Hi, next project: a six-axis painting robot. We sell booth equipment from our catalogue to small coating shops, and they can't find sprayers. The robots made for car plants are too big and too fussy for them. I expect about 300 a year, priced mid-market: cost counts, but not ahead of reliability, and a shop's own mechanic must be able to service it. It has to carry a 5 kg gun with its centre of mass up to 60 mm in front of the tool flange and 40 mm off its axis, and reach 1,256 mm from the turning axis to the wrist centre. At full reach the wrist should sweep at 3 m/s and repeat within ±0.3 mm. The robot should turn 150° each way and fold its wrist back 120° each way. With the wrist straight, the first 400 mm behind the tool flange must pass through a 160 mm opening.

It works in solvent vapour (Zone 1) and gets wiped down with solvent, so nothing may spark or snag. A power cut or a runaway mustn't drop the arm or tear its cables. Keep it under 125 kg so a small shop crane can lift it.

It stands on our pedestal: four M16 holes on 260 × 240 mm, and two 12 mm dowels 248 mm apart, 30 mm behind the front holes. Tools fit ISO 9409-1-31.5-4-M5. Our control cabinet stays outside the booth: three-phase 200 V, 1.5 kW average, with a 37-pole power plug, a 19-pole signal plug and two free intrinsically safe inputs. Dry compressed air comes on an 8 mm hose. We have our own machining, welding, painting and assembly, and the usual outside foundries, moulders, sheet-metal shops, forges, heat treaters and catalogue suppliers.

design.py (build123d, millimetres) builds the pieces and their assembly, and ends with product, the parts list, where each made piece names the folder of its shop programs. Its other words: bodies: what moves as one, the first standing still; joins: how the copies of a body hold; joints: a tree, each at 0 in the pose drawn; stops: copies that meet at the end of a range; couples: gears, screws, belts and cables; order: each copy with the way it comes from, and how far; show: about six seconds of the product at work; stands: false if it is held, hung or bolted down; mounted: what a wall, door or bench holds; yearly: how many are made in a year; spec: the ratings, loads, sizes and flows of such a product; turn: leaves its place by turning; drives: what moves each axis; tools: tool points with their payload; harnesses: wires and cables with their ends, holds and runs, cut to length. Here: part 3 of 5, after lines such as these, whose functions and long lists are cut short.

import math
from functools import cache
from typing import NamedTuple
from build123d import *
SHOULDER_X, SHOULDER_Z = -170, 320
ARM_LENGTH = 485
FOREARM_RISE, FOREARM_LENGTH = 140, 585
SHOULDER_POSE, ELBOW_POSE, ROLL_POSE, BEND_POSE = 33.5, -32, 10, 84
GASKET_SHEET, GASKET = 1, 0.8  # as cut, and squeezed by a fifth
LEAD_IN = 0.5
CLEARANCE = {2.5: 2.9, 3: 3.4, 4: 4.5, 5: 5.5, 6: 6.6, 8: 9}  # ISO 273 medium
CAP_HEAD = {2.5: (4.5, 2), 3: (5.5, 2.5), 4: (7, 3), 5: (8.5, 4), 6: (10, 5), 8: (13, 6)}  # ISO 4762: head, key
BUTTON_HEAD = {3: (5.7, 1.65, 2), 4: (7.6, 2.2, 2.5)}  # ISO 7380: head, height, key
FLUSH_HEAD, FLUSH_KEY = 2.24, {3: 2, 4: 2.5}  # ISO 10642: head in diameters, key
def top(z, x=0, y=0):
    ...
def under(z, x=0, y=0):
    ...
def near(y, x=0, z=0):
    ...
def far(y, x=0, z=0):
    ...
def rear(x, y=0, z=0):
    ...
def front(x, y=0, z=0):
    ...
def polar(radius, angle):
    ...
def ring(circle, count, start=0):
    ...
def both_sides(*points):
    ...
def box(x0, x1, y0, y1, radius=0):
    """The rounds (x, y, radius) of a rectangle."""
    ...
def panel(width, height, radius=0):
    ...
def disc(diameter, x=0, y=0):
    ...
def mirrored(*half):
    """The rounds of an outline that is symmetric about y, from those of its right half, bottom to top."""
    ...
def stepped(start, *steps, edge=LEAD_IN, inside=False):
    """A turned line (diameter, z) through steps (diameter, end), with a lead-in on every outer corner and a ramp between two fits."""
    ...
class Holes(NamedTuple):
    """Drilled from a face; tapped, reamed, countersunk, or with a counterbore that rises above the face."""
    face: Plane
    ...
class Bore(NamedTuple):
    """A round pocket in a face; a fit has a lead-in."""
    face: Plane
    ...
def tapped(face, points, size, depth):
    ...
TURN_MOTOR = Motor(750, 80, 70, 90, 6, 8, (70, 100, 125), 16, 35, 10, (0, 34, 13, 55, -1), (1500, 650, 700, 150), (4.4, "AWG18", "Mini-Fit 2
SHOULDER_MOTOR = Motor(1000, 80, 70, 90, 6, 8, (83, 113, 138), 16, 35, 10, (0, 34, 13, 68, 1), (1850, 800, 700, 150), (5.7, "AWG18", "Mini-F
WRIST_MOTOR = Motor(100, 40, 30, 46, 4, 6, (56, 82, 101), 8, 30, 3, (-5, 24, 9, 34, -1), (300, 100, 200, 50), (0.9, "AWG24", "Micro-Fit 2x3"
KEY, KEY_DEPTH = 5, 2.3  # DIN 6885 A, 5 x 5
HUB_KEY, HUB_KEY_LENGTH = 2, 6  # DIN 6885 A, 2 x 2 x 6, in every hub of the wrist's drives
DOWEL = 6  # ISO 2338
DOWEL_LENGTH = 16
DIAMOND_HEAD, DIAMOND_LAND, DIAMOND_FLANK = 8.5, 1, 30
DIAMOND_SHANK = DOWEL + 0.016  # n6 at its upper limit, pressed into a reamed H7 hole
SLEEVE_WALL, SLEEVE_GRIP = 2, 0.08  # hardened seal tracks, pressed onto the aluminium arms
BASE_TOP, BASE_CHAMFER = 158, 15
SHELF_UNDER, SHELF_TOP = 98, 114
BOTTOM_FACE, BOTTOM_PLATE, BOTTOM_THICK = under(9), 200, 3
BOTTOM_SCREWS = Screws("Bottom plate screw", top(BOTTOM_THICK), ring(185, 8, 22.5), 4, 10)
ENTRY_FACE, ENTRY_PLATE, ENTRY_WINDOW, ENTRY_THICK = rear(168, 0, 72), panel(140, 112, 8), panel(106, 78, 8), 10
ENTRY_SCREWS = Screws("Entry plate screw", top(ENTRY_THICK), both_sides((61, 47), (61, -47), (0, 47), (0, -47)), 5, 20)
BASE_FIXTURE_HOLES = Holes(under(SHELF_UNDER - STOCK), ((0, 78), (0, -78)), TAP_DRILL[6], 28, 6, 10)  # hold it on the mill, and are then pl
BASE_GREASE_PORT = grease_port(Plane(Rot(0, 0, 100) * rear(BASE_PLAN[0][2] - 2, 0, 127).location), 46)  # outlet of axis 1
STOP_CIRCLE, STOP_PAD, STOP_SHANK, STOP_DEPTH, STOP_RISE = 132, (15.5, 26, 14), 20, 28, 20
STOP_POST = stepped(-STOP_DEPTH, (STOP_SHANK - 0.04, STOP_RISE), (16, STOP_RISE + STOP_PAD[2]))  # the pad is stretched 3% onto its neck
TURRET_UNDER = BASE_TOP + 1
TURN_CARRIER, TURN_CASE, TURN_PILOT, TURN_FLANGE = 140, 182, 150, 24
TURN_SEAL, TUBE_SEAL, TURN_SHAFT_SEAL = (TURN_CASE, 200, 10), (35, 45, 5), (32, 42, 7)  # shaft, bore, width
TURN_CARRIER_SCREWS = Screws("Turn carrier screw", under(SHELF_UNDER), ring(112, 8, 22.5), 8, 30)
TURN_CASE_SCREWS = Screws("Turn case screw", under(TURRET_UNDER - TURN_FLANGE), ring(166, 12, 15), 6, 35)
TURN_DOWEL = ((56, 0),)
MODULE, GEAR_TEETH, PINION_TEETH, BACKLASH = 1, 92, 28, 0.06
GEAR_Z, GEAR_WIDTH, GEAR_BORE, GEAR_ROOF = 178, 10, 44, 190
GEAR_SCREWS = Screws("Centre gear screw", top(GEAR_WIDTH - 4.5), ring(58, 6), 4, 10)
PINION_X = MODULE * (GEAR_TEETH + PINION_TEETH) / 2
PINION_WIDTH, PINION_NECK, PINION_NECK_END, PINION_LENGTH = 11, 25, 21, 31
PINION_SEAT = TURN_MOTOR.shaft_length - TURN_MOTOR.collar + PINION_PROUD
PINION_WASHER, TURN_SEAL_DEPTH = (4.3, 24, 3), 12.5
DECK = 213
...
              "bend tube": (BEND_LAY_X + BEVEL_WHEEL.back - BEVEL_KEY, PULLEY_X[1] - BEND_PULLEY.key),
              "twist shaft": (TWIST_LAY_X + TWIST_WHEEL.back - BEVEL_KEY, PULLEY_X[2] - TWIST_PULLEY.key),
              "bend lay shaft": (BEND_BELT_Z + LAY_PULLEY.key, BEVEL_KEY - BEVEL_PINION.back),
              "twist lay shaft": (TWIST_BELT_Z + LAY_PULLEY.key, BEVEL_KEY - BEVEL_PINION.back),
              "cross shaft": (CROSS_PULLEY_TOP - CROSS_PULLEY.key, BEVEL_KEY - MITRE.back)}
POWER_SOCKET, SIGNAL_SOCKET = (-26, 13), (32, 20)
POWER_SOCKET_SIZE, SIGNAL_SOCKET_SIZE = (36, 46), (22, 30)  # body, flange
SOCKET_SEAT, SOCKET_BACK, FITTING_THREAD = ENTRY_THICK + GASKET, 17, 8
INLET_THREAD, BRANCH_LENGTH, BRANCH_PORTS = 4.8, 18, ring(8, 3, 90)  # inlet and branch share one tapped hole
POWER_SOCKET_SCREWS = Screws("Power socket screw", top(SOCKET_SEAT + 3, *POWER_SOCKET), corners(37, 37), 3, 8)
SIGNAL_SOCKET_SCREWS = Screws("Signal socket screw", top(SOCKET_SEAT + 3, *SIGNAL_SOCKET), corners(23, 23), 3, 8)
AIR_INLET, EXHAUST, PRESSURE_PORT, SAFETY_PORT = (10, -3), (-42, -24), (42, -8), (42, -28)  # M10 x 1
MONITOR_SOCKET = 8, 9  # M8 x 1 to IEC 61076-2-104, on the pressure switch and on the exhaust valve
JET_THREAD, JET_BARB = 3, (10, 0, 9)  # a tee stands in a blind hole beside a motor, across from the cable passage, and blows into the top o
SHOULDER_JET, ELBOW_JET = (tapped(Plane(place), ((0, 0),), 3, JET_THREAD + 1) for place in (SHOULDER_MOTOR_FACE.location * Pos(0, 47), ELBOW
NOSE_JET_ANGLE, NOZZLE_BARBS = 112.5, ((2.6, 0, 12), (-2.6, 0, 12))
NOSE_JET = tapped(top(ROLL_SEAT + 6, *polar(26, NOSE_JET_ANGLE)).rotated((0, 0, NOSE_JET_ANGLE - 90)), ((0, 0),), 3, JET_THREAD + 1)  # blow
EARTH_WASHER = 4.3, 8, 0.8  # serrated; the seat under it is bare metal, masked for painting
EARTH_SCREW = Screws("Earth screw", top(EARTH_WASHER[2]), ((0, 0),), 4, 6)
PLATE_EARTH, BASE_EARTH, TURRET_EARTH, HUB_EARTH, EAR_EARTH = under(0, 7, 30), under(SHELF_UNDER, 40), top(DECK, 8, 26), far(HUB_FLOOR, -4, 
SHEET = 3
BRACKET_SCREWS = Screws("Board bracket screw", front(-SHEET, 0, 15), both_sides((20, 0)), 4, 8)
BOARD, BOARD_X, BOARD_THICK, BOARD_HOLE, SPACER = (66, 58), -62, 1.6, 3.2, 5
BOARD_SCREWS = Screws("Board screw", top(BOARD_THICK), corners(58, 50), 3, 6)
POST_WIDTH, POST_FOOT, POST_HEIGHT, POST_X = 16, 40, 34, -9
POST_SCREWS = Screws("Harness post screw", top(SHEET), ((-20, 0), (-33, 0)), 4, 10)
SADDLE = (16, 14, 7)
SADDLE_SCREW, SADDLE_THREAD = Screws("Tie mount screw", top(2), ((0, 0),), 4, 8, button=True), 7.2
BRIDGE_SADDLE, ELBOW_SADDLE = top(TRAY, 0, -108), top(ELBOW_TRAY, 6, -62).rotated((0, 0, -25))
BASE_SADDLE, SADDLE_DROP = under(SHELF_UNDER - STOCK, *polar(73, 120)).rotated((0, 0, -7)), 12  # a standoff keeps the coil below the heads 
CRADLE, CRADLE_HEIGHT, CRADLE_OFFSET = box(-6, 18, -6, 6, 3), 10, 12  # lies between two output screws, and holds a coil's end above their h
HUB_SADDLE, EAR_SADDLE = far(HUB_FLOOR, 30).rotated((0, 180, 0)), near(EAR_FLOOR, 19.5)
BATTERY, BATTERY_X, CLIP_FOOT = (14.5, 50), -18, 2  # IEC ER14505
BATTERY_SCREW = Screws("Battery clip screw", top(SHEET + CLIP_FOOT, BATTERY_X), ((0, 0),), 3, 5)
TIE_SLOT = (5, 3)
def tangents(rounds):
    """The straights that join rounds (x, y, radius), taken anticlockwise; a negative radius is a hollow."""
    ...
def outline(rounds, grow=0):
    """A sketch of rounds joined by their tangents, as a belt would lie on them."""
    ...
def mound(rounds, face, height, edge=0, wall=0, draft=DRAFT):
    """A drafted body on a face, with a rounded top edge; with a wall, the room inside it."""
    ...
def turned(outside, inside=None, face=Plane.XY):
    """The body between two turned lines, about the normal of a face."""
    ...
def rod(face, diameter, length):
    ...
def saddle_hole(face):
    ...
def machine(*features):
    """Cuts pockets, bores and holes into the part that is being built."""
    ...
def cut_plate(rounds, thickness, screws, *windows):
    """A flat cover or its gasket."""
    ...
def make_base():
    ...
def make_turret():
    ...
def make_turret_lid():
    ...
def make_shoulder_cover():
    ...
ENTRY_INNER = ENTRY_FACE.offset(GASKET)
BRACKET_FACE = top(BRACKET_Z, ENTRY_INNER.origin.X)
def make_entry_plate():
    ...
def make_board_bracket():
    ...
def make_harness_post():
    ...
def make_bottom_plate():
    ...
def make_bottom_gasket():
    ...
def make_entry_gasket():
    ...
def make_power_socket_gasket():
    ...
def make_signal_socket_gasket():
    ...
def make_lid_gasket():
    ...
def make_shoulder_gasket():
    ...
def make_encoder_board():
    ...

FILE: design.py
# Spur stage, stop and cable tube of axis 1
def involute_teeth(teeth):
    """The outline of a 20 degree spur gear, with a tooth on +x."""
    pitch = MODULE * teeth / 2
    base, root, tip = pitch * math.cos(math.radians(20)), pitch - 1.25 * MODULE, pitch + MODULE

    def half_tooth(radius):
        roll, at_pitch = (math.acos(min(base / r, 1)) for r in (radius, pitch))
        return math.degrees((math.pi * MODULE / 2 - BACKLASH) / 2 / pitch + math.tan(at_pitch) - at_pitch - math.tan(roll) + roll)

    flank = [max(base, root), pitch, tip]
    with BuildSketch() as gear:
        with BuildLine():
            step = 360 / teeth
            tooth = [ThreePointArc(*(polar(r, side * half_tooth(r)) for r in flank), mode=Mode.PRIVATE) for side in (1, -1)]
            tooth.append(Line(polar(tip, -half_tooth(tip)), polar(tip, half_tooth(tip)), mode=Mode.PRIVATE))
            tooth.append(Line(polar(root, half_tooth(root)), polar(root, step - half_tooth(root)), mode=Mode.PRIVATE))
            if base > root:
                tooth += [Line(polar(root, side * half_tooth(root)), polar(base, side * half_tooth(root)), mode=Mode.PRIVATE) for side in (1, -1)]
            add([edge.rotate(Axis.Z, k * step) for k in range(teeth) for edge in tooth])
        make_face()
    return gear.sketch


def keyway(shaft, start, length, width=KEY, depth=KEY_DEPTH):
    """Cuts the DIN 6885 keyway of a hub."""
    extrude(top(start) * outline(box(0, shaft / 2 + depth, -width / 2, width / 2)), length, mode=Mode.SUBTRACT)


GEAR_BLANK = stepped(0, (MODULE * (GEAR_TEETH + 2), GEAR_WIDTH), edge=0), stepped(0, (GEAR_BORE, GEAR_WIDTH), inside=True)
GEAR_HOLES = GEAR_SCREWS.holes(GEAR_WIDTH - 3, sunk=4.5)
PINION_BLANK = ([*stepped(0, (MODULE * (PINION_TEETH + 2), PINION_WIDTH), (PINION_NECK, PINION_NECK_END), edge=0), *stepped(PINION_NECK_END, (TURN_SHAFT_SEAL[0], PINION_LENGTH), edge=1)],
                stepped(0, (TURN_MOTOR.shaft, PINION_SEAT), (TURN_MOTOR.shaft + 6, PINION_LENGTH), inside=True))


def make_centre_gear():
    with BuildPart() as gear:
        extrude(involute_teeth(GEAR_TEETH), GEAR_WIDTH)
        add(turned(GEAR_BLANK[1]), mode=Mode.SUBTRACT)
        machine(GEAR_HOLES)
    return gear.part


def make_turn_pinion():
    with BuildPart() as pinion:
        extrude(involute_teeth(PINION_TEETH), PINION_WIDTH)
        add(turned(PINION_BLANK[0][2:]))
        add(turned(PINION_BLANK[1]), mode=Mode.SUBTRACT)
        keyway(TURN_MOTOR.shaft, 0, PINION_LENGTH)
    return pinion.part


def make_stop_post():
    return turned(STOP_POST)


TUBE_HOLES = SPOOL_SCREWS.on(Plane(TUBE_FACE.location.inverse())).through(SPOOL_SCREWS.face.origin.X - TUBE_SEAL[0] / 2, (TUBE_SEAL[0] - TUBE_BORE) / 2)


def make_cable_tube():
    with BuildPart() as tube:
        add(turned(*CABLE_TUBE))
        machine(TUBE_SCREWS.holes(TUBE_FLANGE_THICK), TUBE_HOLES)
    return tube.part


def drum_cone(z, wall=0):
    return SPOOL - 2 * wall - 2 * (z - SPOOL_FOOT) * math.tan(math.radians(SPOOL_DRAFT)), z


def turned_round(line, radii):
    """A turned body with a radius at some corners of its line."""
    with BuildPart() as body:
        add(turned(line))
        for (d, z), radius in radii.items():
            fillet(body.edges().filter_by(GeomType.CIRCLE).sort_by_distance((d / 2, 0, z))[0], radius)
    return body.part


def drum_bowl():
    """The bowl's outside, filled to its rim."""
    return turned_round(BOWL_LINE, {BOWL_LINE[0]: SPOOL_ROUND})


def drum_hollow():
    """All that is open from below: the inside of the core round its collar, and the window, which reaches past the fillet at the core's foot."""
    roof, collar, sill = SPOOL_TOP - SPOOL_WALL, TUBE_SEAL[0] + 2 * SPOOL_WALL, SPOOL_FILLET + 0.5
    mouth, eaves, root = drum_cone(SPOOL_FOOT, SPOOL_WALL), drum_cone(roof, SPOOL_WALL), (collar + 0.8, roof)
    with BuildPart() as hollow:
        extrude(Rot(0, 0, SPOOL_WINDOW_ANGLE) * (rear(0, 0, SPOOL_FOOT) * outline(SPOOL_WINDOW)), SPOOL)
        add(turned([drum_cone(SPOOL_FOOT, -sill), drum_cone(roof, -sill)]), mode=Mode.INTERSECT)
        add(turned_round([(BOWL_FLOOR, SPOOL_FOOT - 1), BOWL_LINE[0], mouth, eaves, root, (collar + 0.2, TUBE_END)], {mouth: SPOOL_ROUND, eaves: SPOOL_FILLET, root: SPOOL_ROOT}))
    return hollow.part


def make_cable_drum():
    """Its core limits the coil's bend, its bowl keeps the coil off the board, and a tie through two slots holds the coil's turning end."""
    floor, crown = SPOOL_FOOT + SPOOL_WALL, drum_cone(SPOOL_TOP)
    floor_corners = (BOWL_FLOOR - 4, floor), drum_cone(floor)
    with BuildPart() as drum:
        add(turned_round([*BOWL_LINE, (BOWL - 4, BOWL_TOP), (BOWL - 2 * SPOOL_WALL, BOWL_TOP - 1.5), *floor_corners, crown],
                         {BOWL_LINE[0]: SPOOL_ROUND, crown: SPOOL_ROUND, **dict.fromkeys(floor_corners, SPOOL_FILLET)}))
        add(drum_hollow(), mode=Mode.SUBTRACT)
        add(turned([(TUBE_SEAL[0] + 0.2, TUBE_END), (TUBE_SEAL[0] + 0.55, SPOOL_TOP - LEAD_IN), (TUBE_SEAL[0] + 1.5, SPOOL_TOP)]), mode=Mode.SUBTRACT)
        with BuildSketch(top(SPOOL_FOOT, -COIL_RADIUS)):
            with Locations(*both_sides((6, 0))):
                SlotOverall(TIE_SLOT[0] + 3, TIE_SLOT[1], rotation=90)
        extrude(amount=SPOOL_WALL, mode=Mode.SUBTRACT)
        machine(SPOOL_HOLES)
    return drum.part


# Seal tracks of the shoulder and the elbow
def sleeve_lines(track, length, stock=0):
    return stepped(0, (track + stock, length)), stepped(0, (track - 2 * SLEEVE_WALL - stock, length), edge=0.3, inside=True)


def make_shoulder_sleeve():
    return turned(*sleeve_lines(*SHOULDER_SLEEVE))


def make_elbow_sleeve():
    return turned(*sleeve_lines(*ELBOW_SLEEVE))


# Wrist shafts and pulleys
def key_seat(shaft):
    """How deep a key lies in its shaft; those over 8 are tubes, and take it less deep."""
    return 1.2 if shaft <= 8 else 0.8


def keyway_depth(bore):
    return HUB_KEY - key_seat(bore) + 0.2


def key_face(shaft, z):
    """The floor of a key's seat, on +x."""
    return rear(shaft / 2 - key_seat(shaft), 0, z)


@cache
def make_key(length=HUB_KEY_LENGTH):
    with BuildPart() as key:
        with BuildSketch():
            SlotOverall(length, HUB_KEY, rotation=90)
        extrude(amount=HUB_KEY)
    return key.part


def keyed(lines, keys):
    """A turned shaft with a seat for each key."""
    with BuildPart() as shaft:
        add(turned(*lines))
        add([key_face(diameter_at(lines[0], z), z).location * make_key() for z in keys], mode=Mode.SUBTRACT)
    return shaft.part


def diameter_at(line, z):
    return next(d for d, end in line if end > z)


def make_roll_tube():
    return keyed(ROLL_TUBE, SHAFT_KEYS["roll tube"])


def make_bend_tube():
    return keyed(BEND_TUBE, SHAFT_KEYS["bend tube"])


def make_twist_shaft():
    return keyed(TWIST_SHAFT, SHAFT_KEYS["twist shaft"])


def make_bend_lay_shaft():
    return keyed(BEND_LAY, SHAFT_KEYS["bend lay shaft"])


def make_twist_lay_shaft():
    return keyed(TWIST_LAY, SHAFT_KEYS["twist lay shaft"])


def make_cross_shaft():
    return keyed(CROSS_SHAFT, SHAFT_KEYS["cross shaft"])


def make_roll_coupling():
    (_, start), (bore, _), *_, (_, end) = ROLL_COUPLING[1]
    with BuildPart() as coupling:
        add(turned(*ROLL_COUPLING))
        keyway(bore, start, end - start, HUB_KEY, keyway_depth(bore))
    return coupling.part


GUARD_LENGTH = CARRIER_BEARING_X - GUARD_START - 0.5
PILLAR_LINES = [(PILLAR_ROUND, 0), (PILLAR_ROUND, PILLAR)], [(CLEARANCE[5], 0), (CLEARANCE[5], PILLAR)]


def make_shaft_guard():
    return make_washer(GUARD - 2 * GUARD_WALL, GUARD, GUARD_LENGTH)


def make_pillar():
    return turned(*PILLAR_LINES)


def make_idler_eccentric():
    with BuildPart() as eccentric:
        add(turned(ECCENTRIC))
        machine(*ECCENTRIC_HOLES)
    return eccentric.part


def make_thrust_ring():
    return turned(*THRUST_RING)


def make_thrust_sleeve():
    return turned(*THRUST_SLEEVE)


def make_shaft_steady():
    return turned(*steady_lines(*SHAFT_STEADY))


def make_tube_steady():
    return turned(*steady_lines(*TUBE_STEADY))


def steady_lines(bore, outside, length):
    return [(outside - 1, 0), (outside, 1), (outside, length)], [(bore, 0), (bore, length)]


def make_lay_seal_ring():
    return turned(*LAY_SEAL_RING)


def make_tube_seal_ring():
    return turned(*TUBE_SEAL_RING)


def make_input_housing():
    return turned(*INPUT_HOUSING)


def pulley_diameter(teeth):
    return round(teeth * BELT_PITCH / math.pi - 2 * PITCH_LINE, 2)


def pulley_blank(size):
    tips, (nest, depth) = pulley_diameter(size.teeth), PULLEY_NEST
    hub = [(PULLEY_HUB, size.end)] if size.end > PULLEY_WIDTH else []
    mouth = [(size.bore, size.end - depth), (nest, size.end - depth), (nest, size.end)] if size.nested else [(size.bore, size.end - 0.3), (size.bore + 0.6, size.end)]
    return stepped(size.start, (math.ceil(tips + 2), PULLEY_RIM), (tips, PULLEY_WIDTH), *hub, edge=0), [(size.bore, size.start), *mouth]


def set_screw_hole(outside, bore, z):
    depth = (outside - bore) / 2 + 1
    return tapped(far(outside / 2, 0, z), ((0, 0),), 3, depth)


def pulley_holes(size):
    return [set_screw_hole(diameter_at(pulley_blank(size)[0], size.screw), size.bore, size.screw)] if size.screw else []


def pulley(size):
    """A keyed HTD 3M pulley with one rim."""
    with BuildPart() as wheel:
        add(turned(*pulley_blank(size)))
        with BuildSketch(top(PULLEY_RIM)):
            with PolarLocations(pulley_diameter(size.teeth) / 2 - GROOVE_DEPTH + GROOVE, size.teeth):
                SlotOverall(2 * GROOVE, GROOVE)
        extrude(amount=PULLEY_WIDTH, mode=Mode.SUBTRACT)
        keyway(size.bore, size.start, size.end - size.start, HUB_KEY, keyway_depth(size.bore))
        machine(*pulley_holes(size))
    return wheel.part


def make_motor_pulley():
    return pulley(MOTOR_PULLEY)


def make_roll_pulley():
    return pulley(ROLL_PULLEY)


def make_bend_pulley():
    return pulley(BEND_PULLEY)


def make_twist_pulley():
    return pulley(TWIST_PULLEY)


def make_lay_pulley():
    return pulley(LAY_PULLEY)


def make_head_pulley():
    return pulley(HEAD_PULLEY)


def make_cross_pulley():
    return pulley(CROSS_PULLEY)


# Bought: servo motors. The flange lies on z = 0, the shaft points to -z, the sockets stand on +x.
def motor_body(motor, start, end):
    """A length of the square frame, relieved at its corners for the flange screws."""
    with BuildPart() as body:
        with BuildSketch(top(start)):
            Rectangle(motor.square, motor.square)
            Circle(motor.circle / 2, mode=Mode.INTERSECT)
            with Locations(*ring(motor.circle, 4, 45)):
                Circle(CAP_HEAD[motor.screw][0] / 2 + 0.8, mode=Mode.SUBTRACT)
        extrude(amount=end - start)
    return body.part


def make_motor_stator(motor):
    end, journal = motor.lengths[0], motor.shaft + 4.1
    across, width, height, mouth, way = motor.sockets
    with BuildPart() as stator:
        with BuildSketch():
            RectangleRounded(motor.square, motor.square, 4)
            Circle(motor.circle / 2 + motor.screw + 1, mode=Mode.INTERSECT)
        extrude(amount=motor.flange)
        add([motor_body(motor, motor.flange, end), turned(stepped(-2.5, (motor.pilot - 0.04, 1)))])
        with Locations(((motor.square + height - 0.1) / 2, across, mouth + way * 7)):
            Box(height + 0.1, width, 14)
        add(turned(stepped(-3, (journal, 16), (0.55 * motor.square, end - 8), (journal, end), edge=0)), mode=Mode.SUBTRACT)
        machine(Holes(top(motor.flange), ring(motor.circle, 4, 45), CLEARANCE[motor.screw], motor.flange))
    return stator.part


def make_motor_brake(motor):
    start, end, _ = motor.lengths
    with BuildPart() as brake:
        add(motor_body(motor, start, end))
        add(turned(stepped(start, (0.7 * motor.square + 2, start + 6), (motor.shaft + 1, end), edge=0)), mode=Mode.SUBTRACT)
    return brake.part


def make_motor_encoder(motor):
    _, start, end = motor.lengths
    with BuildPart() as encoder:
        add(mound(disc(0.8 * motor.square), top(start), end - start, 4))
        add(rod(top(start), 0.8 * motor.square - 6, end - start - 6), mode=Mode.SUBTRACT)
    return encoder.part


def make_motor_rotor(motor):
    """Shaft, magnet drum, brake disc and encoder disc."""
    stator, brake, _ = motor.lengths
    shaft, journal, tip = motor.shaft - 0.02, motor.shaft + 4, -motor.shaft_length
    with BuildPart() as rotor:
        add(turned(stepped(tip, (shaft, -motor.collar), (journal, 16.1), (0.55 * motor.square - 1, stator - 8.1), (journal, stator + 2), (0.7 * motor.square, stator + 5.7),
                           (motor.shaft, brake + 6), (0.5 * motor.square, brake + 8), edge=0.3)))
        if motor is WRIST_MOTOR:
            add(key_face(motor.shaft, tip + 13).location * make_key(22))
        else:
            with BuildSketch(rear(0, 0, tip + 11)):
                SlotOverall(18, KEY - 0.02, rotation=90)
            extrude(amount=motor.shaft / 2 + 2)
            machine(shaft_thread(motor))
    return rotor.part


def shaft_thread(motor):
    return None if motor is WRIST_MOTOR else tapped(under(-motor.shaft_length), ((0, 0),), 4, 12)


# Bought: reducers, each as case, output and input, with no teeth or rollers. Outer sizes, bores, ratios and ratings are catalogue values;
# tapped holes and input shafts are made to the robot maker's order
def race(diameter, start, end, gap=0, rise=3):
    """The turned line on which two rings of a reducer run on each other."""
    middle, d = (start + end) / 2, diameter + gap
    return [(d, start), (d, middle - rise), (d + 2 * rise, middle), (d, middle + rise), (d, end)]


def ring_of(outside, inside, *holes):
    with BuildPart() as part:
        add(turned(outside, inside))
        machine(*holes)
    return part.part


TURN_TOP = TURRET_UNDER + 12
TURN_CARRIER_THREADS, TURN_INPUT_THREADS = TURN_CARRIER_SCREWS.threads(SHELF_TOP - SHELF_UNDER), GEAR_SCREWS.on(top(GEAR_Z)).threads(5.5)

def make_turn_reducer_case():
    low = TURRET_UNDER - TURN_FLANGE
    return ring_of(stepped(low, (TURN_CASE, TURRET_UNDER), (TURN_PILOT - 0.04, TURN_TOP)), race(130, low, TURN_TOP, 0.1), TURN_CASE_SCREWS.holes(TURN_FLANGE))


def make_turn_reducer_carrier():
    low = TURRET_UNDER - TURN_FLANGE
    return ring_of([*stepped(SHELF_TOP, (TURN_CARRIER - 0.04, low - 1)), (130, low - 1), *race(130, low, TURN_TOP)[1:]], [(43, SHELF_TOP), (43, 140), (54.1, 140), *race(54, 141, TURN_TOP, 0.1)[1:]],
                   TURN_CARRIER_THREADS, Holes(under(SHELF_TOP), TURN_DOWEL, DOWEL, 9))


def make_turn_reducer_input():
    return ring_of([*race(54, 141, TURN_TOP)[:-1], (54, TURN_TOP + 1), *stepped(TURN_TOP + 1, (68, GEAR_Z), (GEAR_BORE - 0.03, GEAR_Z + 8))], [(38, 141), (38, GEAR_Z + 8)], TURN_INPUT_THREADS)


def output_threads(reducer):
    return reducer.output_screws.threads(reducer.output_screws.face.origin.Z - reducer.length)


def make_cycloidal_case(reducer):
    return ring_of(stepped(-4, (reducer.pilot - 0.04, 0), (reducer.case, reducer.case_length)), [(reducer.output - 7.9, -4), *race(reducer.output - 8, -2, reducer.case_length, 0.1)[1:]],
                   reducer.case_screws.holes(reducer.case_length))


def make_cycloidal_output(reducer):
    neck = reducer.case_length + 1
    return ring_of([*race(reducer.output - 8, -2, reducer.case_length)[:-1], (reducer.output - 8, neck), *stepped(neck, (reducer.output - 0.04, reducer.length))],
                   [*race(32, -2, reducer.case_length, 0.1)[:-1], (32.1, neck), (0, neck), (0, reducer.length)], output_threads(reducer), Holes(top(reducer.length), reducer.dowel, DOWEL, 9))


def make_cycloidal_input(reducer, motor):
    with BuildPart() as shaft:
        add(turned(race(32, -2, reducer.case_length), stepped(-2, (motor.shaft, reducer.case_length), inside=True)))
        keyway(motor.shaft, -2, 30)
    return shaft.part


ROLL_CASE_THREADS = ROLL_CASE_SCREWS.threads(6)
BEND_CASE_THREADS, BEND_OUTPUT_THREADS = BEND_CASE_SCREWS.threads(11), HEAD_SCREWS.threads(HEAD_TOP - 5 - HEAD_SEAT)
TWIST_OUTPUT_THREADS = TOOL_SCREWS.threads(3)
TWIST_NECK = MITRE.back + SHIM + 1
INPUT_KEY = BEND_BELT_Z + PULLEY_RIM + PULLEY_WIDTH - HEAD_PULLEY.key


def with_key(shaft, diameter, z):
    with BuildPart() as part:
        add([shaft, key_face(diameter, z).location * make_key()])
    return part.part


def make_roll_reducer_output():
    return ring_of(stepped(WRIST_BACK, (ROLL_OUTPUT, WRIST_JOINT)), [*stepped(WRIST_BACK, (ROLL_PILOT, WRIST_BACK + 2), (19, 139), edge=0), (46.1, 139), *race(46, 140, WRIST_JOINT, 0.1)[1:]],
                   ROLL_OUTPUT_SCREWS.holes(15))


def make_roll_reducer_case():
    return ring_of([*race(46, 140, WRIST_JOINT)[:-1], (46, WRIST_JOINT + 1), *stepped(WRIST_JOINT + 1, (ROLL_CASE - 0.04, ROLL_SEAT))], race(24, 140, ROLL_SEAT, 0.1, 5), ROLL_CASE_THREADS)


def make_roll_reducer_input():
    outside = [(18.9, 137.5), (18.9, 140), *race(24, 140, ROLL_SEAT, 0, 5)[:-1], (24, ROLL_SEAT + 1), (20 - SLIP, ROLL_SEAT + 1), *stepped(0, (20 - SLIP, ROLL_START))[2:]]
    return with_key(turned(outside, stepped(137.5, (14, ROLL_START), inside=True)), 20, ROLL_START - COUPLING_KEY)


def make_bend_reducer_case():
    crown = HEAD_SEAT - 3.5
    return ring_of([*stepped(JAW_SEAT, (BEND_CASE - 0.04, crown))[:2], *race(BEND_CASE - 0.04, JAW_SEAT + 2, crown)[1:]],
                   [(WAVE + 0.1, JAW_SEAT), *race(WAVE, WAVE_START, WAVE_END, 0.1, 1.5)[1:], (WAVE + 3, WAVE_END), (WAVE + 3, crown)], BEND_CASE_THREADS)


def make_bend_reducer_output():
    flexspline = [(WAVE + 2, HEAD_SEAT - 3), (WAVE + 2, WAVE_END + 0.5), (WAVE + 0.5, WAVE_END + 0.5), (WAVE + 0.5, HEAD_SEAT - 2.4), (BEND_PILOT, HEAD_SEAT - 2.4)]
    inside = [*race(BEND_CASE, JAW_SEAT + 2, HEAD_SEAT - 3.5, 0.06)[:-1], (BEND_CASE + 0.06, HEAD_SEAT - 3), *flexspline, (BEND_PILOT, HEAD_SEAT)]
    return ring_of(stepped(JAW_SEAT + 2, (BEND_OUTPUT, HEAD_SEAT)), inside, BEND_OUTPUT_THREADS)


def make_bend_reducer_input():
    """The wave generator on its hollow shaft: pulley seat, seal track and two journals outside, the cross shaft's bearings and seal inside."""
    (low, high), (lower, upper), end = CROSS_BEARINGS, INPUT_BEARINGS, BEND_BELT_Z + PULLEY_RIM
    (journal, _, width), seat = BEARING_6803, BEARING_686[1] - PRESS
    outside = [*stepped(end, (HEAD_PULLEY.bore - SLIP, end + PULLEY_WIDTH), (journal - TRACK, lower), (journal + PRESS, lower + width), edge=0.3)[:-2],
               (journal + PRESS, lower + width), (journal + 2, lower + width), (journal + 2, WAVE_START), *race(WAVE, WAVE_START, WAVE_END, 0, 1.5),
               (journal + 2, WAVE_END), (journal + 2, upper), (journal + PRESS, upper), *stepped(upper, (journal + PRESS, HEAD_SEAT), edge=0.3)[2:]]
    inside = stepped(end, (seat, low + BEARING_686[2]), (SMALL_SEAL[1], high), (seat, high + BEARING_686[2]), (MITRE.hub + 1, HEAD_SEAT), edge=0.2, inside=True)
    return keyed([outside, inside], [INPUT_KEY])


def make_twist_reducer_case():
    return ring_of(stepped(TWIST_NECK, (18, TWIST_PILOT_START + 0.5), (TWIST_PILOT - 0.04, BARREL_END), (BARREL_COLLAR, BARREL_END + 5), (36, TOOL_SEAT - 2)),
                   [*race(8, TWIST_NECK, 47, 0.1, 2), (24.1, 47), *race(24, 61, TOOL_SEAT - 2, 0.1)[1:]], TWIST_CASE_SCREWS.holes(5))


def make_twist_reducer_output():
    return ring_of([(24, 48), *race(24, 61, TOOL_SEAT - 2)[1:-1], (24, TOOL_SEAT - 1.8), *stepped(TOOL_SEAT - 1.8, (TWIST_OUTPUT - 0.03, TOOL_SEAT), edge=0.3)],
                   [(22, 48), (22, 63), (0, 63), (0, TOOL_SEAT)], TWIST_OUTPUT_THREADS, Holes(top(TOOL_SEAT), TOOL_DOWEL, TOOL_DOWEL_SIZE[0], 5))


def make_twist_reducer_input():
    line = [(5.4, 7), (6, 7.3), (6, TWIST_NECK - 1), (8, TWIST_NECK - 1), *race(8, TWIST_NECK, 47, 0, 2)[1:-1], (8, 49), (21.9, 49), (21.9, 55)]
    return keyed([line], [MITRE.back - BEVEL_KEY])


# Bought: gears, belts, bearings and seals; belts have teeth on their free spans only, and bearings no balls
@cache
def make_bevel_gear(gear):
    """A straight bevel gear with its apex at the origin and a tooth on +x."""
    cone, reach = math.atan2(gear.teeth, gear.mate), BEVEL_MODULE * math.hypot(gear.teeth, gear.mate) / 2
    along, up = Vector(math.sin(cone), 0, math.cos(cone)), Vector(math.cos(cone), 0, -math.sin(cone))
    tip, heel, toe = along * reach + up * BEVEL_MODULE, along * reach - up * 1.6 * BEVEL_MODULE, 1 - BEVEL_FACE / reach
    flank = [(0.58, -1.25), (0.7, -0.5), (0.83, 0), (1.07, 0.5), (1.42, 1.1)]  # half gap and height, in modules
    with BuildPart() as gap:
        for share in (0.6, 1.1):
            with BuildSketch(Plane(along * reach * share, (0, -1, 0), along)):
                Polygon(*((side * x * BEVEL_MODULE * share, y * BEVEL_MODULE * share) for side in (1, -1) for x, y in flank[::side]), align=None)
        loft()
    with BuildPart() as wheel:
        cones = [(2 * p.X, p.Z) for p in (heel * toe, tip * toe, tip, heel)]
        add(turned([*cones, (gear.hub, heel.Z), (gear.hub, gear.back)], [(gear.bore + 0.02, heel.Z * toe), (gear.bore + 0.02, gear.back)]))
        add([gap.part.rotate(Axis.Z, (k + 0.5) * 360 / gear.teeth) for k in range(gear.teeth)], mode=Mode.SUBTRACT)
        keyway(gear.bore, 0, gear.back, HUB_KEY, keyway_depth(gear.bore))
        if gear is not BEVEL_WHEEL:
            machine(bevel_thread(gear))
    return wheel.part


def bevel_thread(gear):
    return set_screw_hole(gear.hub, gear.bore, gear.back - BEVEL_SCREW)


@cache
def make_belt(driven, driver, span, idler=None):
    """A toothed belt over two pulleys, and under an idler on its back."""
    wheels = [(0, 0, pulley_diameter(driven.teeth) / 2), (span, 0, pulley_diameter(driver.teeth) / 2)]
    if idler:
        wheels.append((*idler, -BEARING_688[1] / 2 - BELT_BACK))
    with BuildPart() as belt:
        with BuildSketch():
            add(outline(wheels, BELT_BACK))
            add(outline(wheels), mode=Mode.SUBTRACT)
            for start, end in tangents(wheels):
                ahead, count = (end - start).normalized(), int((end - start).length - 16) // BELT_PITCH + 1
                middle = (start + end) / 2 + ahead.rotate(Axis.Z, 90) * 0.3
                with Locations(*(middle + ahead * BELT_PITCH * (k - (count - 1) / 2) for k in range(count))):
                    Circle(0.85)
        extrude(amount=BELT_WIDTH)
    return belt.part


def ball_track(bore, outside, width, gap=0):
    return race(bore + 0.32 * (outside - bore), 0, width, gap, 0.18 * (outside - bore))


@cache
def make_inner_ring(bore, outside, width):
    return turned(ball_track(bore, outside, width), stepped(0, (bore, width), edge=0.15, inside=True))


@cache
def make_outer_ring(bore, outside, width):
    return turned(stepped(0, (outside, width), edge=0.15), ball_track(bore, outside, width, 0.06))


def make_lip_seal(shaft, outside, width):
    back = min(0.3 * width, 2)
    return turned([(outside, -width), (outside, 0)], [(outside - 2 * back, -width), (outside - 2 * back, -back), (shaft + 2.6, -back), (shaft + 1.8, 0.5 - width),
                                                      (shaft + 0.6, 0.5 - width), (shaft, 1 - width), (shaft + 0.8, 0)])


def make_o_ring(bore, cord):
    with BuildPart() as seal:
        Torus((bore + cord) / 2, cord / 2)
    return seal.part


# Bought: fasteners
@cache
def make_screw(size, length, flush, button):
    head, key = (FLUSH_HEAD * size, FLUSH_KEY[size]) if flush else CAP_HEAD[size]
    crown = [(size, (size - head) / 2), (head, 0)] if flush else [(size, 0), (head, 0), (head, 0.9 * size), (0.9 * head, size)]
    if button:
        head, height, key = BUTTON_HEAD[size]
        crown = [(size, 0), (head, 0), (head, 0.25 * height), (0.8 * head, 0.7 * height), (0.5 * head, height)]
    with BuildPart() as screw:
        add(turned([(0.8 * size, -length), (size, 0.1 * size - length), *crown]))
        with BuildSketch(top(crown[-1][1])):
            RegularPolygon(key / 2, 6, major_radius=False)
        extrude(amount=-(0.35 if button else 0.55) * size, mode=Mode.SUBTRACT)
    return screw.part


@cache
def make_set_screw(size):
    with BuildPart() as screw:
        add(turned([(0.7 * size, -size), (size, -0.85 * size), (size, 0)]))
        with BuildSketch():
            RegularPolygon(size / 4, 6, major_radius=False)
        extrude(amount=-size / 2, mode=Mode.SUBTRACT)
    return screw.part


def make_washer(bore, outside, thickness):
    return turned([(outside, 0), (outside, thickness)], [(bore, 0), (bore, thickness)])


@cache
def make_dowel(diameter=DOWEL, length=DOWEL_LENGTH):
    return turned(stepped(0, (diameter, length), edge=diameter / 10))


def make_diamond_pin():
    """A round shank that is pressed in, and a relieved head whose lands face along y."""
    shank, tip = DOWEL_LENGTH - DIAMOND_HEAD, DOWEL / 2
    waist = DIAMOND_LAND / 2 + tip * math.tan(math.radians(DIAMOND_FLANK))
    with BuildPart() as pin:
        add(turned(stepped(0, (DIAMOND_SHANK, shank), (DOWEL - SLIP, DOWEL_LENGTH), edge=DOWEL / 10)))
        with BuildSketch(top(shank)):
            Circle(DOWEL)
            add(outline(mirrored((DIAMOND_LAND / 2, -tip, 0), (waist, 0, 0), (DIAMOND_LAND / 2, tip, 0))), mode=Mode.SUBTRACT)
        extrude(amount=DIAMOND_HEAD, mode=Mode.SUBTRACT)
    return pin.part


def hexagon(across, start, end):
    with BuildPart() as body:
        with BuildSketch(top(start)):
            RegularPolygon(across / 2, 6, major_radius=False)
        extrude(amount=end - start)
    return body.part


@cache
def make_standoff():
    return make_washer(3, 4.2, SHEET + SPACER)


def make_stop_pad():
    return make_washer(*STOP_PAD)


def make_buffer(rounds, thickness, screws):
    with BuildPart() as buffer:
        extrude(outline(rounds), thickness)
        machine(screws.holes(screws.face.origin.Z, sunk=thickness))
    return buffer.part


# Bought: electrics and purge air
@cache
def make_tie_mount():
    length, width, height = SADDLE
    with BuildPart() as mount:
        extrude(outline(panel(width, length, 3)), height)
        with Locations((0, 0, height - 2)):
            Box(width, TIE_SLOT[0], 1.6, mode=Mode.SUBTRACT)
        machine(SADDLE_SCREW.holes(2, sunk=height))
    return mount.part


def make_mount_standoff():
    with BuildPart() as standoff:
        add([hexagon(8, 0, SADDLE_DROP), rod(under(0), SADDLE_SCREW.size, 6)])
        machine(saddle_hole(top(SADDLE_DROP)))
    return standoff.part


def make_coil_mount():
    with BuildPart() as mount:
        extrude(outline(CRADLE), CRADLE_HEIGHT)
        with Locations((CRADLE_OFFSET - 6, 0, CRADLE_HEIGHT - 4)):
            for length, height in (CRADLE_OFFSET, 1.6), (2, 4):
                Box(length, TIE_SLOT[0], height, align=(Align.MIN, Align.CENTER, Align.MIN), mode=Mode.SUBTRACT)
        machine(SADDLE_SCREW.holes(2, sunk=CRADLE_HEIGHT))
    return mount.part


def make_socket(body, flange, screws):
    """A round bayonet receptacle on a square flange, which lies on z = 0."""
    with BuildPart() as socket:
        add([cut_plate(panel(flange, flange, 4), 3, screws), turned(stepped(-SOCKET_BACK, (body, 12), (body + 2, 20)))])
        machine(Bore(top(20), body - 3, 12))
        with BuildSketch(top(8)):
            with Locations(*ring(body - 9, body // 2), *ring(body / 2 - 4, 7)):
                Circle(0.6)
        extrude(amount=7)
    return socket.part


def make_air_inlet():
    with BuildPart() as fitting:
        add([hexagon(14, 0, 6), turned(stepped(-INLET_THREAD, (10, 3), (12, 18)))])
        add(turned(stepped(-INLET_THREAD, (5, 4), (8, 18), edge=0)), mode=Mode.SUBTRACT)
    return fitting.part


def make_air_branch():
    with BuildPart() as fitting:
        add([hexagon(15, 0, 5), turned(stepped(-INLET_THREAD, (10, 3), (14.5, BRANCH_LENGTH)))])
        add([rod(top(-INLET_THREAD), 7, 10), *(rod(top(3, x, y), 4, BRANCH_LENGTH) for x, y in BRANCH_PORTS)], mode=Mode.SUBTRACT)
    return fitting.part


def make_purge_nozzle():
    """Air comes in at one barb and goes on from the other; the stud has a small jet."""
    with BuildPart() as nozzle:
        add([hexagon(10, 0, 6), turned(stepped(-5, (5, 1), edge=0.3)), *(turned(stepped(5, (4, z), edge=0.3), face=top(0, x, y)) for x, y, z in NOZZLE_BARBS)])
        add([rod(top(-5), 1.2, 8), rod(top(2), 8, 2.5), *(rod(top(3, x, y), 2, z) for x, y, z in NOZZLE_BARBS)], mode=Mode.SUBTRACT)
    return nozzle.part


def make_purge_tee():
    reach, _, height = JET_BARB
    with BuildPart() as tee:
        add([hexagon(7, 0, height + 3), turned(stepped(-JET_THREAD, (3, 1), (4, height + reach), edge=0.3)), turned(stepped(0, (4, reach), edge=0.3), face=rear(0, 0, height))])
        add([rod(top(-JET_THREAD), 1.6, 25), rod(rear(0, 0, height), 1.8, reach)], mode=Mode.SUBTRACT)
    return tee.part


def monitor_socket(z):
    """Adds a purge monitor's own socket to the part that is being built."""
    diameter, height = MONITOR_SOCKET
    add(rod(top(z), diameter, height))
    machine(Bore(top(z + height), diameter - 2, height - 2, False))
    add([rod(top(z + 2, x, y), 1, height - 3) for x, y in ring(3.4, 3)])


def make_valve(flow_switch=False):
    with BuildPart() as valve:
        add([hexagon(17, 0, 8), turned(stepped(-FITTING_THREAD, (10, 4), (15, 22)))])
        add(rod(top(-FITTING_THREAD), 6, FITTING_THREAD + 18), mode=Mode.SUBTRACT)
        add([rod(rear(-8, 0, 14), 4, 16), rod(far(-8, 0, 14), 3.9, 16)], mode=Mode.SUBTRACT)
        if flow_switch:
            add(rod(top(22), 13, 12))
            monitor_socket(34)
    return valve.part


def make_pressure_switch():
    with BuildPart() as switch:
        add([hexagon(14, 0, 6), turned(stepped(-FITTING_THREAD, (10, 3), (13.5, 26)))])
        add(rod(top(-FITTING_THREAD), 3, 10), mode=Mode.SUBTRACT)
        monitor_socket(26)
    return switch.part


def make_battery():
    return turned(stepped(0, BATTERY))


BATTERY_Z = CLIP_FOOT + 3.25 + BATTERY[0] / 2


def make_battery_clip():
    with BuildPart() as clip:
        with BuildSketch(near(0, 0, BATTERY_Z)):
            Circle(BATTERY[0] / 2 + 1.5)
            add(outline(box(-5, 5, -BATTERY_Z, 0)))
            Circle(BATTERY[0] / 2, mode=Mode.SUBTRACT)
            Polygon((0, 0), (20, 10), (-20, 10), align=None, mode=Mode.SUBTRACT)
        extrude(amount=10, both=True)
        machine(BATTERY_SCREW._replace(face=top(CLIP_FOOT)).holes(CLIP_FOOT, sunk=6))
    return clip.part


# Where the links and units stand
GROUND = Location()
ARM = Pos(SHOULDER_X, 0, SHOULDER_Z) * Rot(0, SHOULDER_POSE, 0)
UPPER = ARM * Pos(0, 0, ARM_LENGTH) * Rot(0, ELBOW_POSE, 0)
FOREARM = UPPER * Pos(-FOREARM_LENGTH, 0, LINE)
WRIST = FOREARM * Rot(ROLL_POSE, 0, 0)
HAND = WRIST * Rot(0, 0, BEND_POSE)
FLIP, HALF_TOOTH = Rot(180, 0, 0), Rot(0, 0, 180 / MITRE.teeth)


def on(frame, face, lift=0):
    return frame * face.offset(lift).location


def up(z):
    return Pos(0, 0, z)


AT_BOTTOM, AT_ENTRY, AT_BRACKET = on(GROUND, BOTTOM_FACE, GASKET), ENTRY_INNER.location, BRACKET_FACE.location
AT_BOARD, AT_BRANCH = AT_BRACKET * Pos(BOARD_X, 0, SHEET + SPACER), AT_ENTRY * Pos(*AIR_INLET) * FLIP
AT_POST, AT_LID, AT_BUFFER = Pos(POST_X, 0, DECK), up(TURRET_RIM + GASKET), BUFFER_FACE.location
AT_REAR_BUFFER, AT_ELBOW_BUFFERS = REAR_BUFFER_FACE.location, [on(ARM, stop.seat) for stop in ELBOW_STOPS]
AT_TURN_MOTOR, AT_PINION = TURN_MOTOR_FACE.location * Rot(0, 0, -90), Pos(PINION_X, 0, 0) * Rot(0, 0, 180 / PINION_TEETH)
AT_SHOULDER, AT_HUB, AT_SHOULDER_MOTOR = SHOULDER_FACE.location, on(ARM, far(DRUM_INNER)), SHOULDER_MOTOR_FACE.location
AT_SHOULDER_COVER = near(DRUM_NEAR - GASKET, SHOULDER_X, SHOULDER_Z).location
AT_BRIDGE, AT_BRIDGE_COVER = BRIDGE_FACE.location, on(GROUND, BRIDGE_FACE, TRAY + GASKET)
AT_ACCESS = on(ARM, ACCESS_FACE, GASKET)
AT_ELBOW, AT_EAR, AT_ELBOW_MOTOR = on(ARM, ELBOW_FACE), on(UPPER, near(ELBOW_SEAT)), on(ARM, ELBOW_MOTOR_FACE) * Rot(0, 0, -90)
AT_ELBOW_TRAY, AT_ELBOW_COVER = on(ARM, ELBOW_TRAY_FACE), on(ARM, ELBOW_TRAY_FACE, ELBOW_TRAY + GASKET)
AT_MOTOR_COVER = on(ARM, far(KNUCKLE_FAR + GASKET, 0, ARM_LENGTH))
AT_HATCHES = [on(UPPER, face, GASKET) for face in HATCH_FACES]
AT_CARRIER, AT_REAR_COVER = on(UPPER, CARRIER_FACE), on(UPPER, TAIL_FACE, GASKET)
AT_SEATS = [on(AT_CARRIER, seat) for seat in MOTOR_SEATS]
AT_WRIST_MOTORS = [seat * FLIP * Rot(0, 0, -90) for seat in AT_SEATS]
AT_SADDLES = [on(AT_BRIDGE, BRIDGE_SADDLE), on(GROUND, BASE_SADDLE, SADDLE_DROP), on(AT_ELBOW_TRAY, ELBOW_SADDLE), *(on(ARM, face) for face in BEAM_SADDLES)]
AT_CRADLES = [on(ARM, HUB_SADDLE), on(UPPER, EAR_SADDLE)]
AT_EARTHS = [on(AT_ENTRY, PLATE_EARTH), BASE_EARTH.location, TURRET_EARTH.location, on(ARM, HUB_EARTH), on(UPPER, EAR_EARTH)]
AT_JETS = [SHOULDER_JET.face.location, on(ARM, ELBOW_JET.face), on(on(FOREARM, rear(0)), NOSE_JET.face)]
BLANKED = (GROUND, BASE_FIXTURE_HOLES), (GROUND, TURRET_FIXTURE_HOLES), (UPPER, HUMP_PORT)
AT_BLANKS = [on(frame, holes.face, -0.5) * Pos(x, y) for frame, holes in BLANKED for x, y in holes.points]
GREASE_PORTS = [(GROUND, (BASE_GREASE_PORT, TURRET_GREASE_PORT, SHOULDER_INLET)), (ARM, (SHOULDER_OUTLET, ELBOW_INLET)), (UPPER, (ELBOW_OUTLET,)),
                (WRIST, WRIST_GREASE_PORTS), (HAND, HEAD_GREASE_PORTS), (GROUND, (NIPPLE_PORT,))]
AT_PLUGS = [on(frame, port.face, -1) for frame, ports in GREASE_PORTS for port in ports]
AT_LINE, AT_ROLL, AT_TWIST = on(FOREARM, rear(0)), on(WRIST, rear(0)), on(HAND, front(0))
AT_JAW_COVER = on(WRIST, under(JAW_UNDER), GASKET)
AT_BEND_LAY, AT_TWIST_LAY = WRIST * Pos(BEND_LAY_X, 0), WRIST * Pos(TWIST_LAY_X, 0)
AT_IDLERS, AT_KEEPER = [on(WRIST, face) for face in IDLER_FACES], on(WRIST, KEEPER_FACE)

# The rims of two pulleys under one belt stand on opposite sides
SEAT_X = FOREARM_LENGTH + TAIL + PILLAR + CARRIER
AT_MOTOR_PULLEYS = [seat * up(x - SEAT_X - PULLEY_RIM) for seat, x in zip(AT_SEATS, BELT_X)]
AT_ROLL_PULLEY, AT_BEND_PULLEY, AT_TWIST_PULLEY = (frame * up(x) * FLIP for frame, x in zip((AT_LINE, AT_ROLL, AT_ROLL), PULLEY_X))
AT_LAY_PULLEYS = [AT_BEND_LAY * up(BEND_BELT_Z), AT_TWIST_LAY * up(TWIST_BELT_Z)]
AT_HEAD_PULLEY, AT_CROSS_PULLEY = (WRIST * up(z + PULLEY_RIM + PULLEY_WIDTH) * FLIP for z in (BEND_BELT_Z, TWIST_BELT_Z))
AT_BEVEL_WHEEL, AT_TWIST_WHEEL = AT_ROLL * up(BEND_LAY_X), AT_ROLL * up(TWIST_LAY_X)
AT_PINIONS, AT_MITRES = [AT_BEND_LAY * FLIP, AT_TWIST_LAY * FLIP], [WRIST * FLIP, AT_TWIST * Rot(0, 0, -BEND_POSE) * HALF_TOOTH]

# Keys carry the torque of every hub
SHAFTS = {"roll tube": (AT_LINE, ROLL_TUBE), "bend tube": (AT_ROLL, BEND_TUBE), "twist shaft": (AT_ROLL, TWIST_SHAFT),
          "bend lay shaft": (AT_BEND_LAY, BEND_LAY), "twist lay shaft": (AT_TWIST_LAY, TWIST_LAY), "cross shaft": (WRIST, CROSS_SHAFT)}

AT_KEYS = [on(frame, key_face(diameter_at(lines[0], z), z)) for name, (frame, lines) in SHAFTS.items() for z in SHAFT_KEYS[name]]
AT_KEYS += [on(AT_MITRES[1], key_face(MITRE.bore, MITRE.back - BEVEL_KEY)), on(WRIST, key_face(HEAD_PULLEY.bore - SLIP, INPUT_KEY))]

# A set screw, with thread locker, keeps the hub in its place: body, place and size
GEARS = {
    "Twist wheel-1": ("twist shaft", AT_TWIST_WHEEL, TWIST_WHEEL),
    "Bevel pinion-1": ("bend lay shaft", AT_PINIONS[0], BEVEL_PINION),
    "Bevel pinion-2": ("twist lay shaft", AT_PINIONS[1], BEVEL_PINION),
    "Mitre gear-1": ("cross shaft", AT_MITRES[0], MITRE),
    "Mitre gear-2": ("twist input", AT_MITRES[1], MITRE),
}
HUBS = {
    **{f"Motor pulley-{k + 1}": (f"{axis} rotor", AT_MOTOR_PULLEYS[k], MOTOR_PULLEY) for k, axis in enumerate(("roll", "bend", "twist"))},
    "Roll pulley-1": ("roll tube", AT_ROLL_PULLEY, ROLL_PULLEY),
    "Bend pulley-1": ("bend tube", AT_BEND_PULLEY, BEND_PULLEY),
    "Twist pulley-1": ("twist shaft", AT_TWIST_PULLEY, TWIST_PULLEY),
    "Lay pulley-1": ("bend lay shaft", AT_LAY_PULLEYS[0], LAY_PULLEY),
    "Lay pulley-2": ("twist lay shaft", AT_LAY_PULLEYS[1], LAY_PULLEY),
    "Cross pulley-1": ("cross shaft", AT_CROSS_PULLEY, CROSS_PULLEY),
    **GEARS,
}
AT_SET_SCREWS = [on(place, far(hub.bore / 2 + 3, 0, hub.back - BEVEL_SCREW if name in GEARS else hub.screw)) for name, (_, place, hub) in HUBS.items()]

# Screws: their body, and the places of the pieces that they pass through. Those of the cycloidal reducers are of class 12.9, the others 8.8.
# All go in with thread locker, which also seals the motor screws, plugs and fittings that open into grease or air
# Motor flanges, reducer faces, the input housing, the tube seal ring and the cable tube's flange are bedded in anaerobic flange sealant
FASTENED = {
    screws.name: (body, screws, places) for body, screws, *places in [
        ("base", BOTTOM_SCREWS, AT_BOTTOM), ("base", ENTRY_SCREWS, AT_ENTRY), ("base", POWER_SOCKET_SCREWS, AT_ENTRY), ("base", SIGNAL_SOCKET_SCREWS, AT_ENTRY),
        ("each link", EARTH_SCREW, *AT_EARTHS), ("base", BRACKET_SCREWS, AT_BRACKET), ("base", BATTERY_SCREW, AT_BRACKET), ("base", BOARD_SCREWS, AT_BOARD),
        ("base", TURN_CARRIER_SCREWS, GROUND), ("turret", TUBE_SCREWS, TUBE_FACE.location), ("turret", SPOOL_SCREWS, GROUND),
        ("turret", TURN_CASE_SCREWS, GROUND), ("turret", TURN_MOTOR_SCREWS, GROUND), ("turret", POST_SCREWS, AT_POST), ("turret", LID.screws, AT_LID),
        ("turret", SHOULDER_REDUCER.case_screws, AT_SHOULDER), ("turret", SHOULDER_MOTOR_SCREWS, GROUND), ("turret", SHOULDER_COVER.screws, AT_SHOULDER_COVER),
        ("turret", BRIDGE_TRAY_SCREWS, AT_BRIDGE), ("turret", BRIDGE.screws, AT_BRIDGE_COVER), ("turret", BUFFER_SCREWS, AT_BUFFER),
        ("turret", REAR_BUFFER_SCREWS, AT_REAR_BUFFER), ("lower arm", ELBOW_BUFFER_SCREWS, *AT_ELBOW_BUFFERS),
        ("centre gear", GEAR_SCREWS, up(GEAR_Z)), ("turn rotor", PINION_SCREW, GROUND),
        ("lower arm", SHOULDER_REDUCER.output_screws, AT_HUB), ("lower arm", ACCESS_SCREWS, AT_ACCESS), ("lower arm", ELBOW_REDUCER.case_screws, AT_ELBOW),
        ("lower arm", ELBOW_MOTOR_SCREWS, ARM), ("lower arm", MOTOR_COVER.screws, AT_MOTOR_COVER), ("lower arm", ELBOW_TRAY_SCREWS, AT_ELBOW_TRAY),
        ("lower arm", ELBOW_COVER.screws, AT_ELBOW_COVER),
        ("upper arm", ELBOW_REDUCER.output_screws, AT_EAR), ("upper arm", HATCH_SCREWS, *AT_HATCHES), ("upper arm", CARRIER_SCREWS, AT_CARRIER),
        ("upper arm", WRIST_MOTOR_SCREWS, *AT_SEATS), ("upper arm", SLOT_SCREWS, *AT_SEATS), ("upper arm", REAR_COVER.screws, AT_REAR_COVER),
        ("upper arm", WRIST_SCREWS, AT_LINE), ("upper arm", ROLL_CASE_SCREWS, AT_LINE),
        ("wrist", ROLL_OUTPUT_SCREWS, AT_ROLL), ("wrist", BEND_CASE_SCREWS, WRIST), ("wrist", KEEPER_SCREW, AT_KEEPER), ("wrist", JAW_SCREWS, AT_JAW_COVER),
        *(("wrist", screw, place) for screw, place in zip(IDLER_SCREWS, AT_IDLERS)),
        ("head", HEAD_SCREWS, HAND), ("head", TWIST_CASE_SCREWS, AT_TWIST), ("flange", TOOL_SCREWS, AT_TWIST), ("each link", SADDLE_SCREW, *AT_SADDLES, *AT_CRADLES),
    ]
}


def heads(screws):
    return [place * screws.face.location * Pos(x, y) for place in FASTENED[screws.name][2] for x, y in screws.points]


def fitted(screws):
    return copies(heads(screws), make_screw(screws.size, screws.length, screws.flush, screws.button))


def washers(screws, size):
    return copies([head * up(-size[2]) for head in heads(screws)], make_washer(*size))


def copies(places, piece):
    return [place * piece for place in places]


if __name__ == "__main__":
    below = up(-(GASKET + GASKET_SHEET) / 2)
    small_bearings = [AT_ROLL * up(BEND_START), AT_ROLL * up(TAIL_BEARING_X)]
    cross_bearings, input_bearings = ([WRIST * up(z) for z in heights] for heights in (CROSS_BEARINGS, INPUT_BEARINGS))
    lay_bearings, lay_seals = ([AT_BEND_LAY * up(z), AT_TWIST_LAY * up(z)] for z in (LAY_BEARING_Z, JAW_ROOF))
    bridge_pins, tray_pins = ([place * Pos(x, y, -2) for x, y in points] for place, points in ((AT_BRIDGE, BRIDGE_DOWELS), (AT_ELBOW_TRAY, ELBOW_TRAY_DOWELS)))
    dowels = [bridge_pins[0], tray_pins[0]]
    diamond_pins = [Pos(*TURN_DOWEL[0], SHELF_TOP), bridge_pins[1], AT_HUB * Pos(*SHOULDER_REDUCER.dowel[0], SHOULDER_REDUCER.length) * FLIP,
                    AT_EAR * Pos(*ELBOW_REDUCER.dowel[0], ELBOW_REDUCER.length) * FLIP, tray_pins[1]]
    idler_bearings = [place * up(ECCENTRIC_COLLAR) for place in AT_IDLERS]
    belt_edge = (PULLEY_WIDTH + PULLEY_RIM - BELT_WIDTH) / 2
    assembly = Compound(children=[
        GROUND * make_base(),  # Base-1
        AT_BOTTOM * below * make_bottom_gasket(),  # Bottom gasket-1
        AT_BOTTOM * make_bottom_plate(),  # Bottom plate-1
        *fitted(BOTTOM_SCREWS),  # Bottom plate screw
        AT_ENTRY * below * make_entry_gasket(),  # Entry gasket-1
        AT_ENTRY * make_entry_plate(),  # Entry plate-1
        *fitted(ENTRY_SCREWS),  # Entry plate screw
        AT_ENTRY * Pos(*POWER_SOCKET, SOCKET_SEAT) * below * make_power_socket_gasket(),  # Power socket gasket-1
        AT_ENTRY * Pos(*POWER_SOCKET, SOCKET_SEAT) * make_socket(*POWER_SOCKET_SIZE, POWER_SOCKET_SCREWS),  # Power socket-1
        *fitted(POWER_SOCKET_SCREWS),  # Power socket screw
        AT_ENTRY * Pos(*SIGNAL_SOCKET, SOCKET_SEAT) * below * make_signal_socket_gasket(),  # Signal socket gasket-1
        AT_ENTRY * Pos(*SIGNAL_SOCKET, SOCKET_SEAT) * make_socket(*SIGNAL_SOCKET_SIZE, SIGNAL_SOCKET_SCREWS),  # Signal socket-1
        *fitted(SIGNAL_SOCKET_SCREWS),  # Signal socket screw
        AT_ENTRY * Pos(*AIR_INLET, ENTRY_THICK) * make_air_inlet(),  # Air inlet-1
        AT_BRANCH * make_air_branch(),  # Air branch-1
        AT_ENTRY * Pos(*EXHAUST, ENTRY_THICK) * make_valve(flow_switch=True),  # Exhaust valve-1
        AT_ENTRY * Pos(*SAFETY_PORT, ENTRY_THICK) * make_valve(),  # Safety valve-1
        AT_ENTRY * Pos(*PRESSURE_PORT, ENTRY_THICK) * make_pressure_switch(),  # Pressure switch-1
        *washers(EARTH_SCREW, EARTH_WASHER),  # Earth washer
        *fitted(EARTH_SCREW),  # Earth screw
        AT_BRACKET * make_board_bracket(),  # Board bracket-1
        *fitted(BRACKET_SCREWS),  # Board bracket screw
        *[AT_BRACKET * Pos(BOARD_X + x, y) * make_standoff() for x, y in BOARD_SCREWS.points],  # Standoff
        AT_BOARD * make_encoder_board(),  # Encoder board-1
        *fitted(BOARD_SCREWS),  # Board screw
        AT_BRACKET * Pos(BATTERY_X, 0, SHEET) * make_battery_clip(),  # Battery clip-1
        *fitted(BATTERY_SCREW),  # Battery clip screw
        on(AT_BRACKET, near(BATTERY[1] / 2, BATTERY_X, SHEET + BATTERY_Z)) * make_battery(),  # Battery-1
        Pos(STOP_CIRCLE, 0, BASE_TOP + STOP_RISE) * make_stop_pad(),  # Stop pad-1
        Pos(STOP_CIRCLE, 0, BASE_TOP) * make_stop_post(),  # Stop post-1
        under(SHELF_UNDER).location * make_lip_seal(*TUBE_SEAL),  # Cable tube seal-1
        up(BASE_TOP) * make_lip_seal(*TURN_SEAL),  # Turn seal-1
        *[place * up(-DOWEL_LENGTH / 2) * make_dowel() for place in dowels],  # Dowel
        *copies([place * up(-DOWEL_LENGTH / 2) for place in diamond_pins], make_diamond_pin()),  # Diamond pin
        GROUND * make_turn_reducer_carrier(),  # Turn reducer carrier-1
        *fitted(TURN_CARRIER_SCREWS),  # Turn carrier screw
        GROUND * make_turn_reducer_case(),  # Turn reducer case-1
        *fitted(TURN_CASE_SCREWS),  # Turn case screw
        GROUND * make_turn_reducer_input(),  # Turn reducer input-1
        up(GEAR_Z) * make_centre_gear(),  # Centre gear-1
        *fitted(GEAR_SCREWS),  # Centre gear screw

        GROUND * make_turret(),  # Turret-1
        TUBE_FACE.location * make_cable_tube(),  # Cable tube-1
        *fitted(TUBE_SCREWS),  # Cable tube screw
        GROUND * make_cable_drum(),  # Cable drum-1
        *fitted(SPOOL_SCREWS),  # Cable drum screw
        AT_TURN_MOTOR * up(TURN_SHAFT_SEAL[2] - TURN_SEAL_DEPTH) * make_lip_seal(*TURN_SHAFT_SEAL),  # Turn shaft seal-1
        AT_TURN_MOTOR * make_motor_stator(TURN_MOTOR),  # Turn motor stator-1
        AT_TURN_MOTOR * make_motor_brake(TURN_MOTOR),  # Turn motor brake-1
        AT_TURN_MOTOR * make_motor_encoder(TURN_MOTOR),  # Turn motor encoder-1
        AT_PINION * up(DECK) * make_motor_rotor(TURN_MOTOR),  # Turn motor rotor-1
        *fitted(TURN_MOTOR_SCREWS),  # Turn motor screw
        AT_PINION * up(PINION_Z) * make_turn_pinion(),  # Turn pinion-1
        AT_PINION * up(PINION_Z - PINION_WASHER[2]) * make_washer(*PINION_WASHER),  # Pinion washer-1
        *fitted(PINION_SCREW),  # Pinion screw
        on(GROUND, GREASE_DROP.face, -0.5) * make_set_screw(8),  # Passage plug-1
        AT_BUFFER * make_buffer(BUFFER, BUFFER_THICK, BUFFER_SCREWS),  # Shoulder buffer-1
        *fitted(BUFFER_SCREWS),  # Buffer screw
        AT_POST * make_harness_post(),  # Harness post-1
        *fitted(POST_SCREWS),  # Harness post screw
        AT_LID * below * make_lid_gasket(),  # Lid gasket-1
        AT_LID * make_turret_lid(),  # Turret lid-1
        *fitted(LID.screws),  # Lid screw
        AT_REAR_BUFFER * make_buffer(BUFFER, THIN_BUFFER, REAR_BUFFER_SCREWS),  # Shoulder rear buffer-1
        *fitted(REAR_BUFFER_SCREWS),  # Rear buffer screw
        AT_SHOULDER_MOTOR * up(-3) * make_lip_seal(*SHOULDER_SHAFT_SEAL),  # Shoulder shaft seal-1
        AT_SHOULDER_MOTOR * make_motor_stator(SHOULDER_MOTOR),  # Shoulder motor stator-1
        AT_SHOULDER_MOTOR * make_motor_brake(SHOULDER_MOTOR),  # Shoulder motor brake-1
        AT_SHOULDER_MOTOR * make_motor_encoder(SHOULDER_MOTOR),  # Shoulder motor encoder-1
        AT_SHOULDER_MOTOR * make_motor_rotor(SHOULDER_MOTOR),  # Shoulder motor rotor-1
        *fitted(SHOULDER_MOTOR_SCREWS),  # Shoulder motor screw
        AT_SHOULDER_COVER * below * make_shoulder_gasket(),  # Shoulder gasket-1
        AT_SHOULDER_COVER * make_shoulder_cover(),  # Shoulder cover-1
        *fitted(SHOULDER_COVER.screws),  # Shoulder cover screw
        AT_SHOULDER * make_cycloidal_case(SHOULDER_REDUCER),  # Shoulder reducer case-1
        *fitted(SHOULDER_REDUCER.case_screws),  # Shoulder case screw
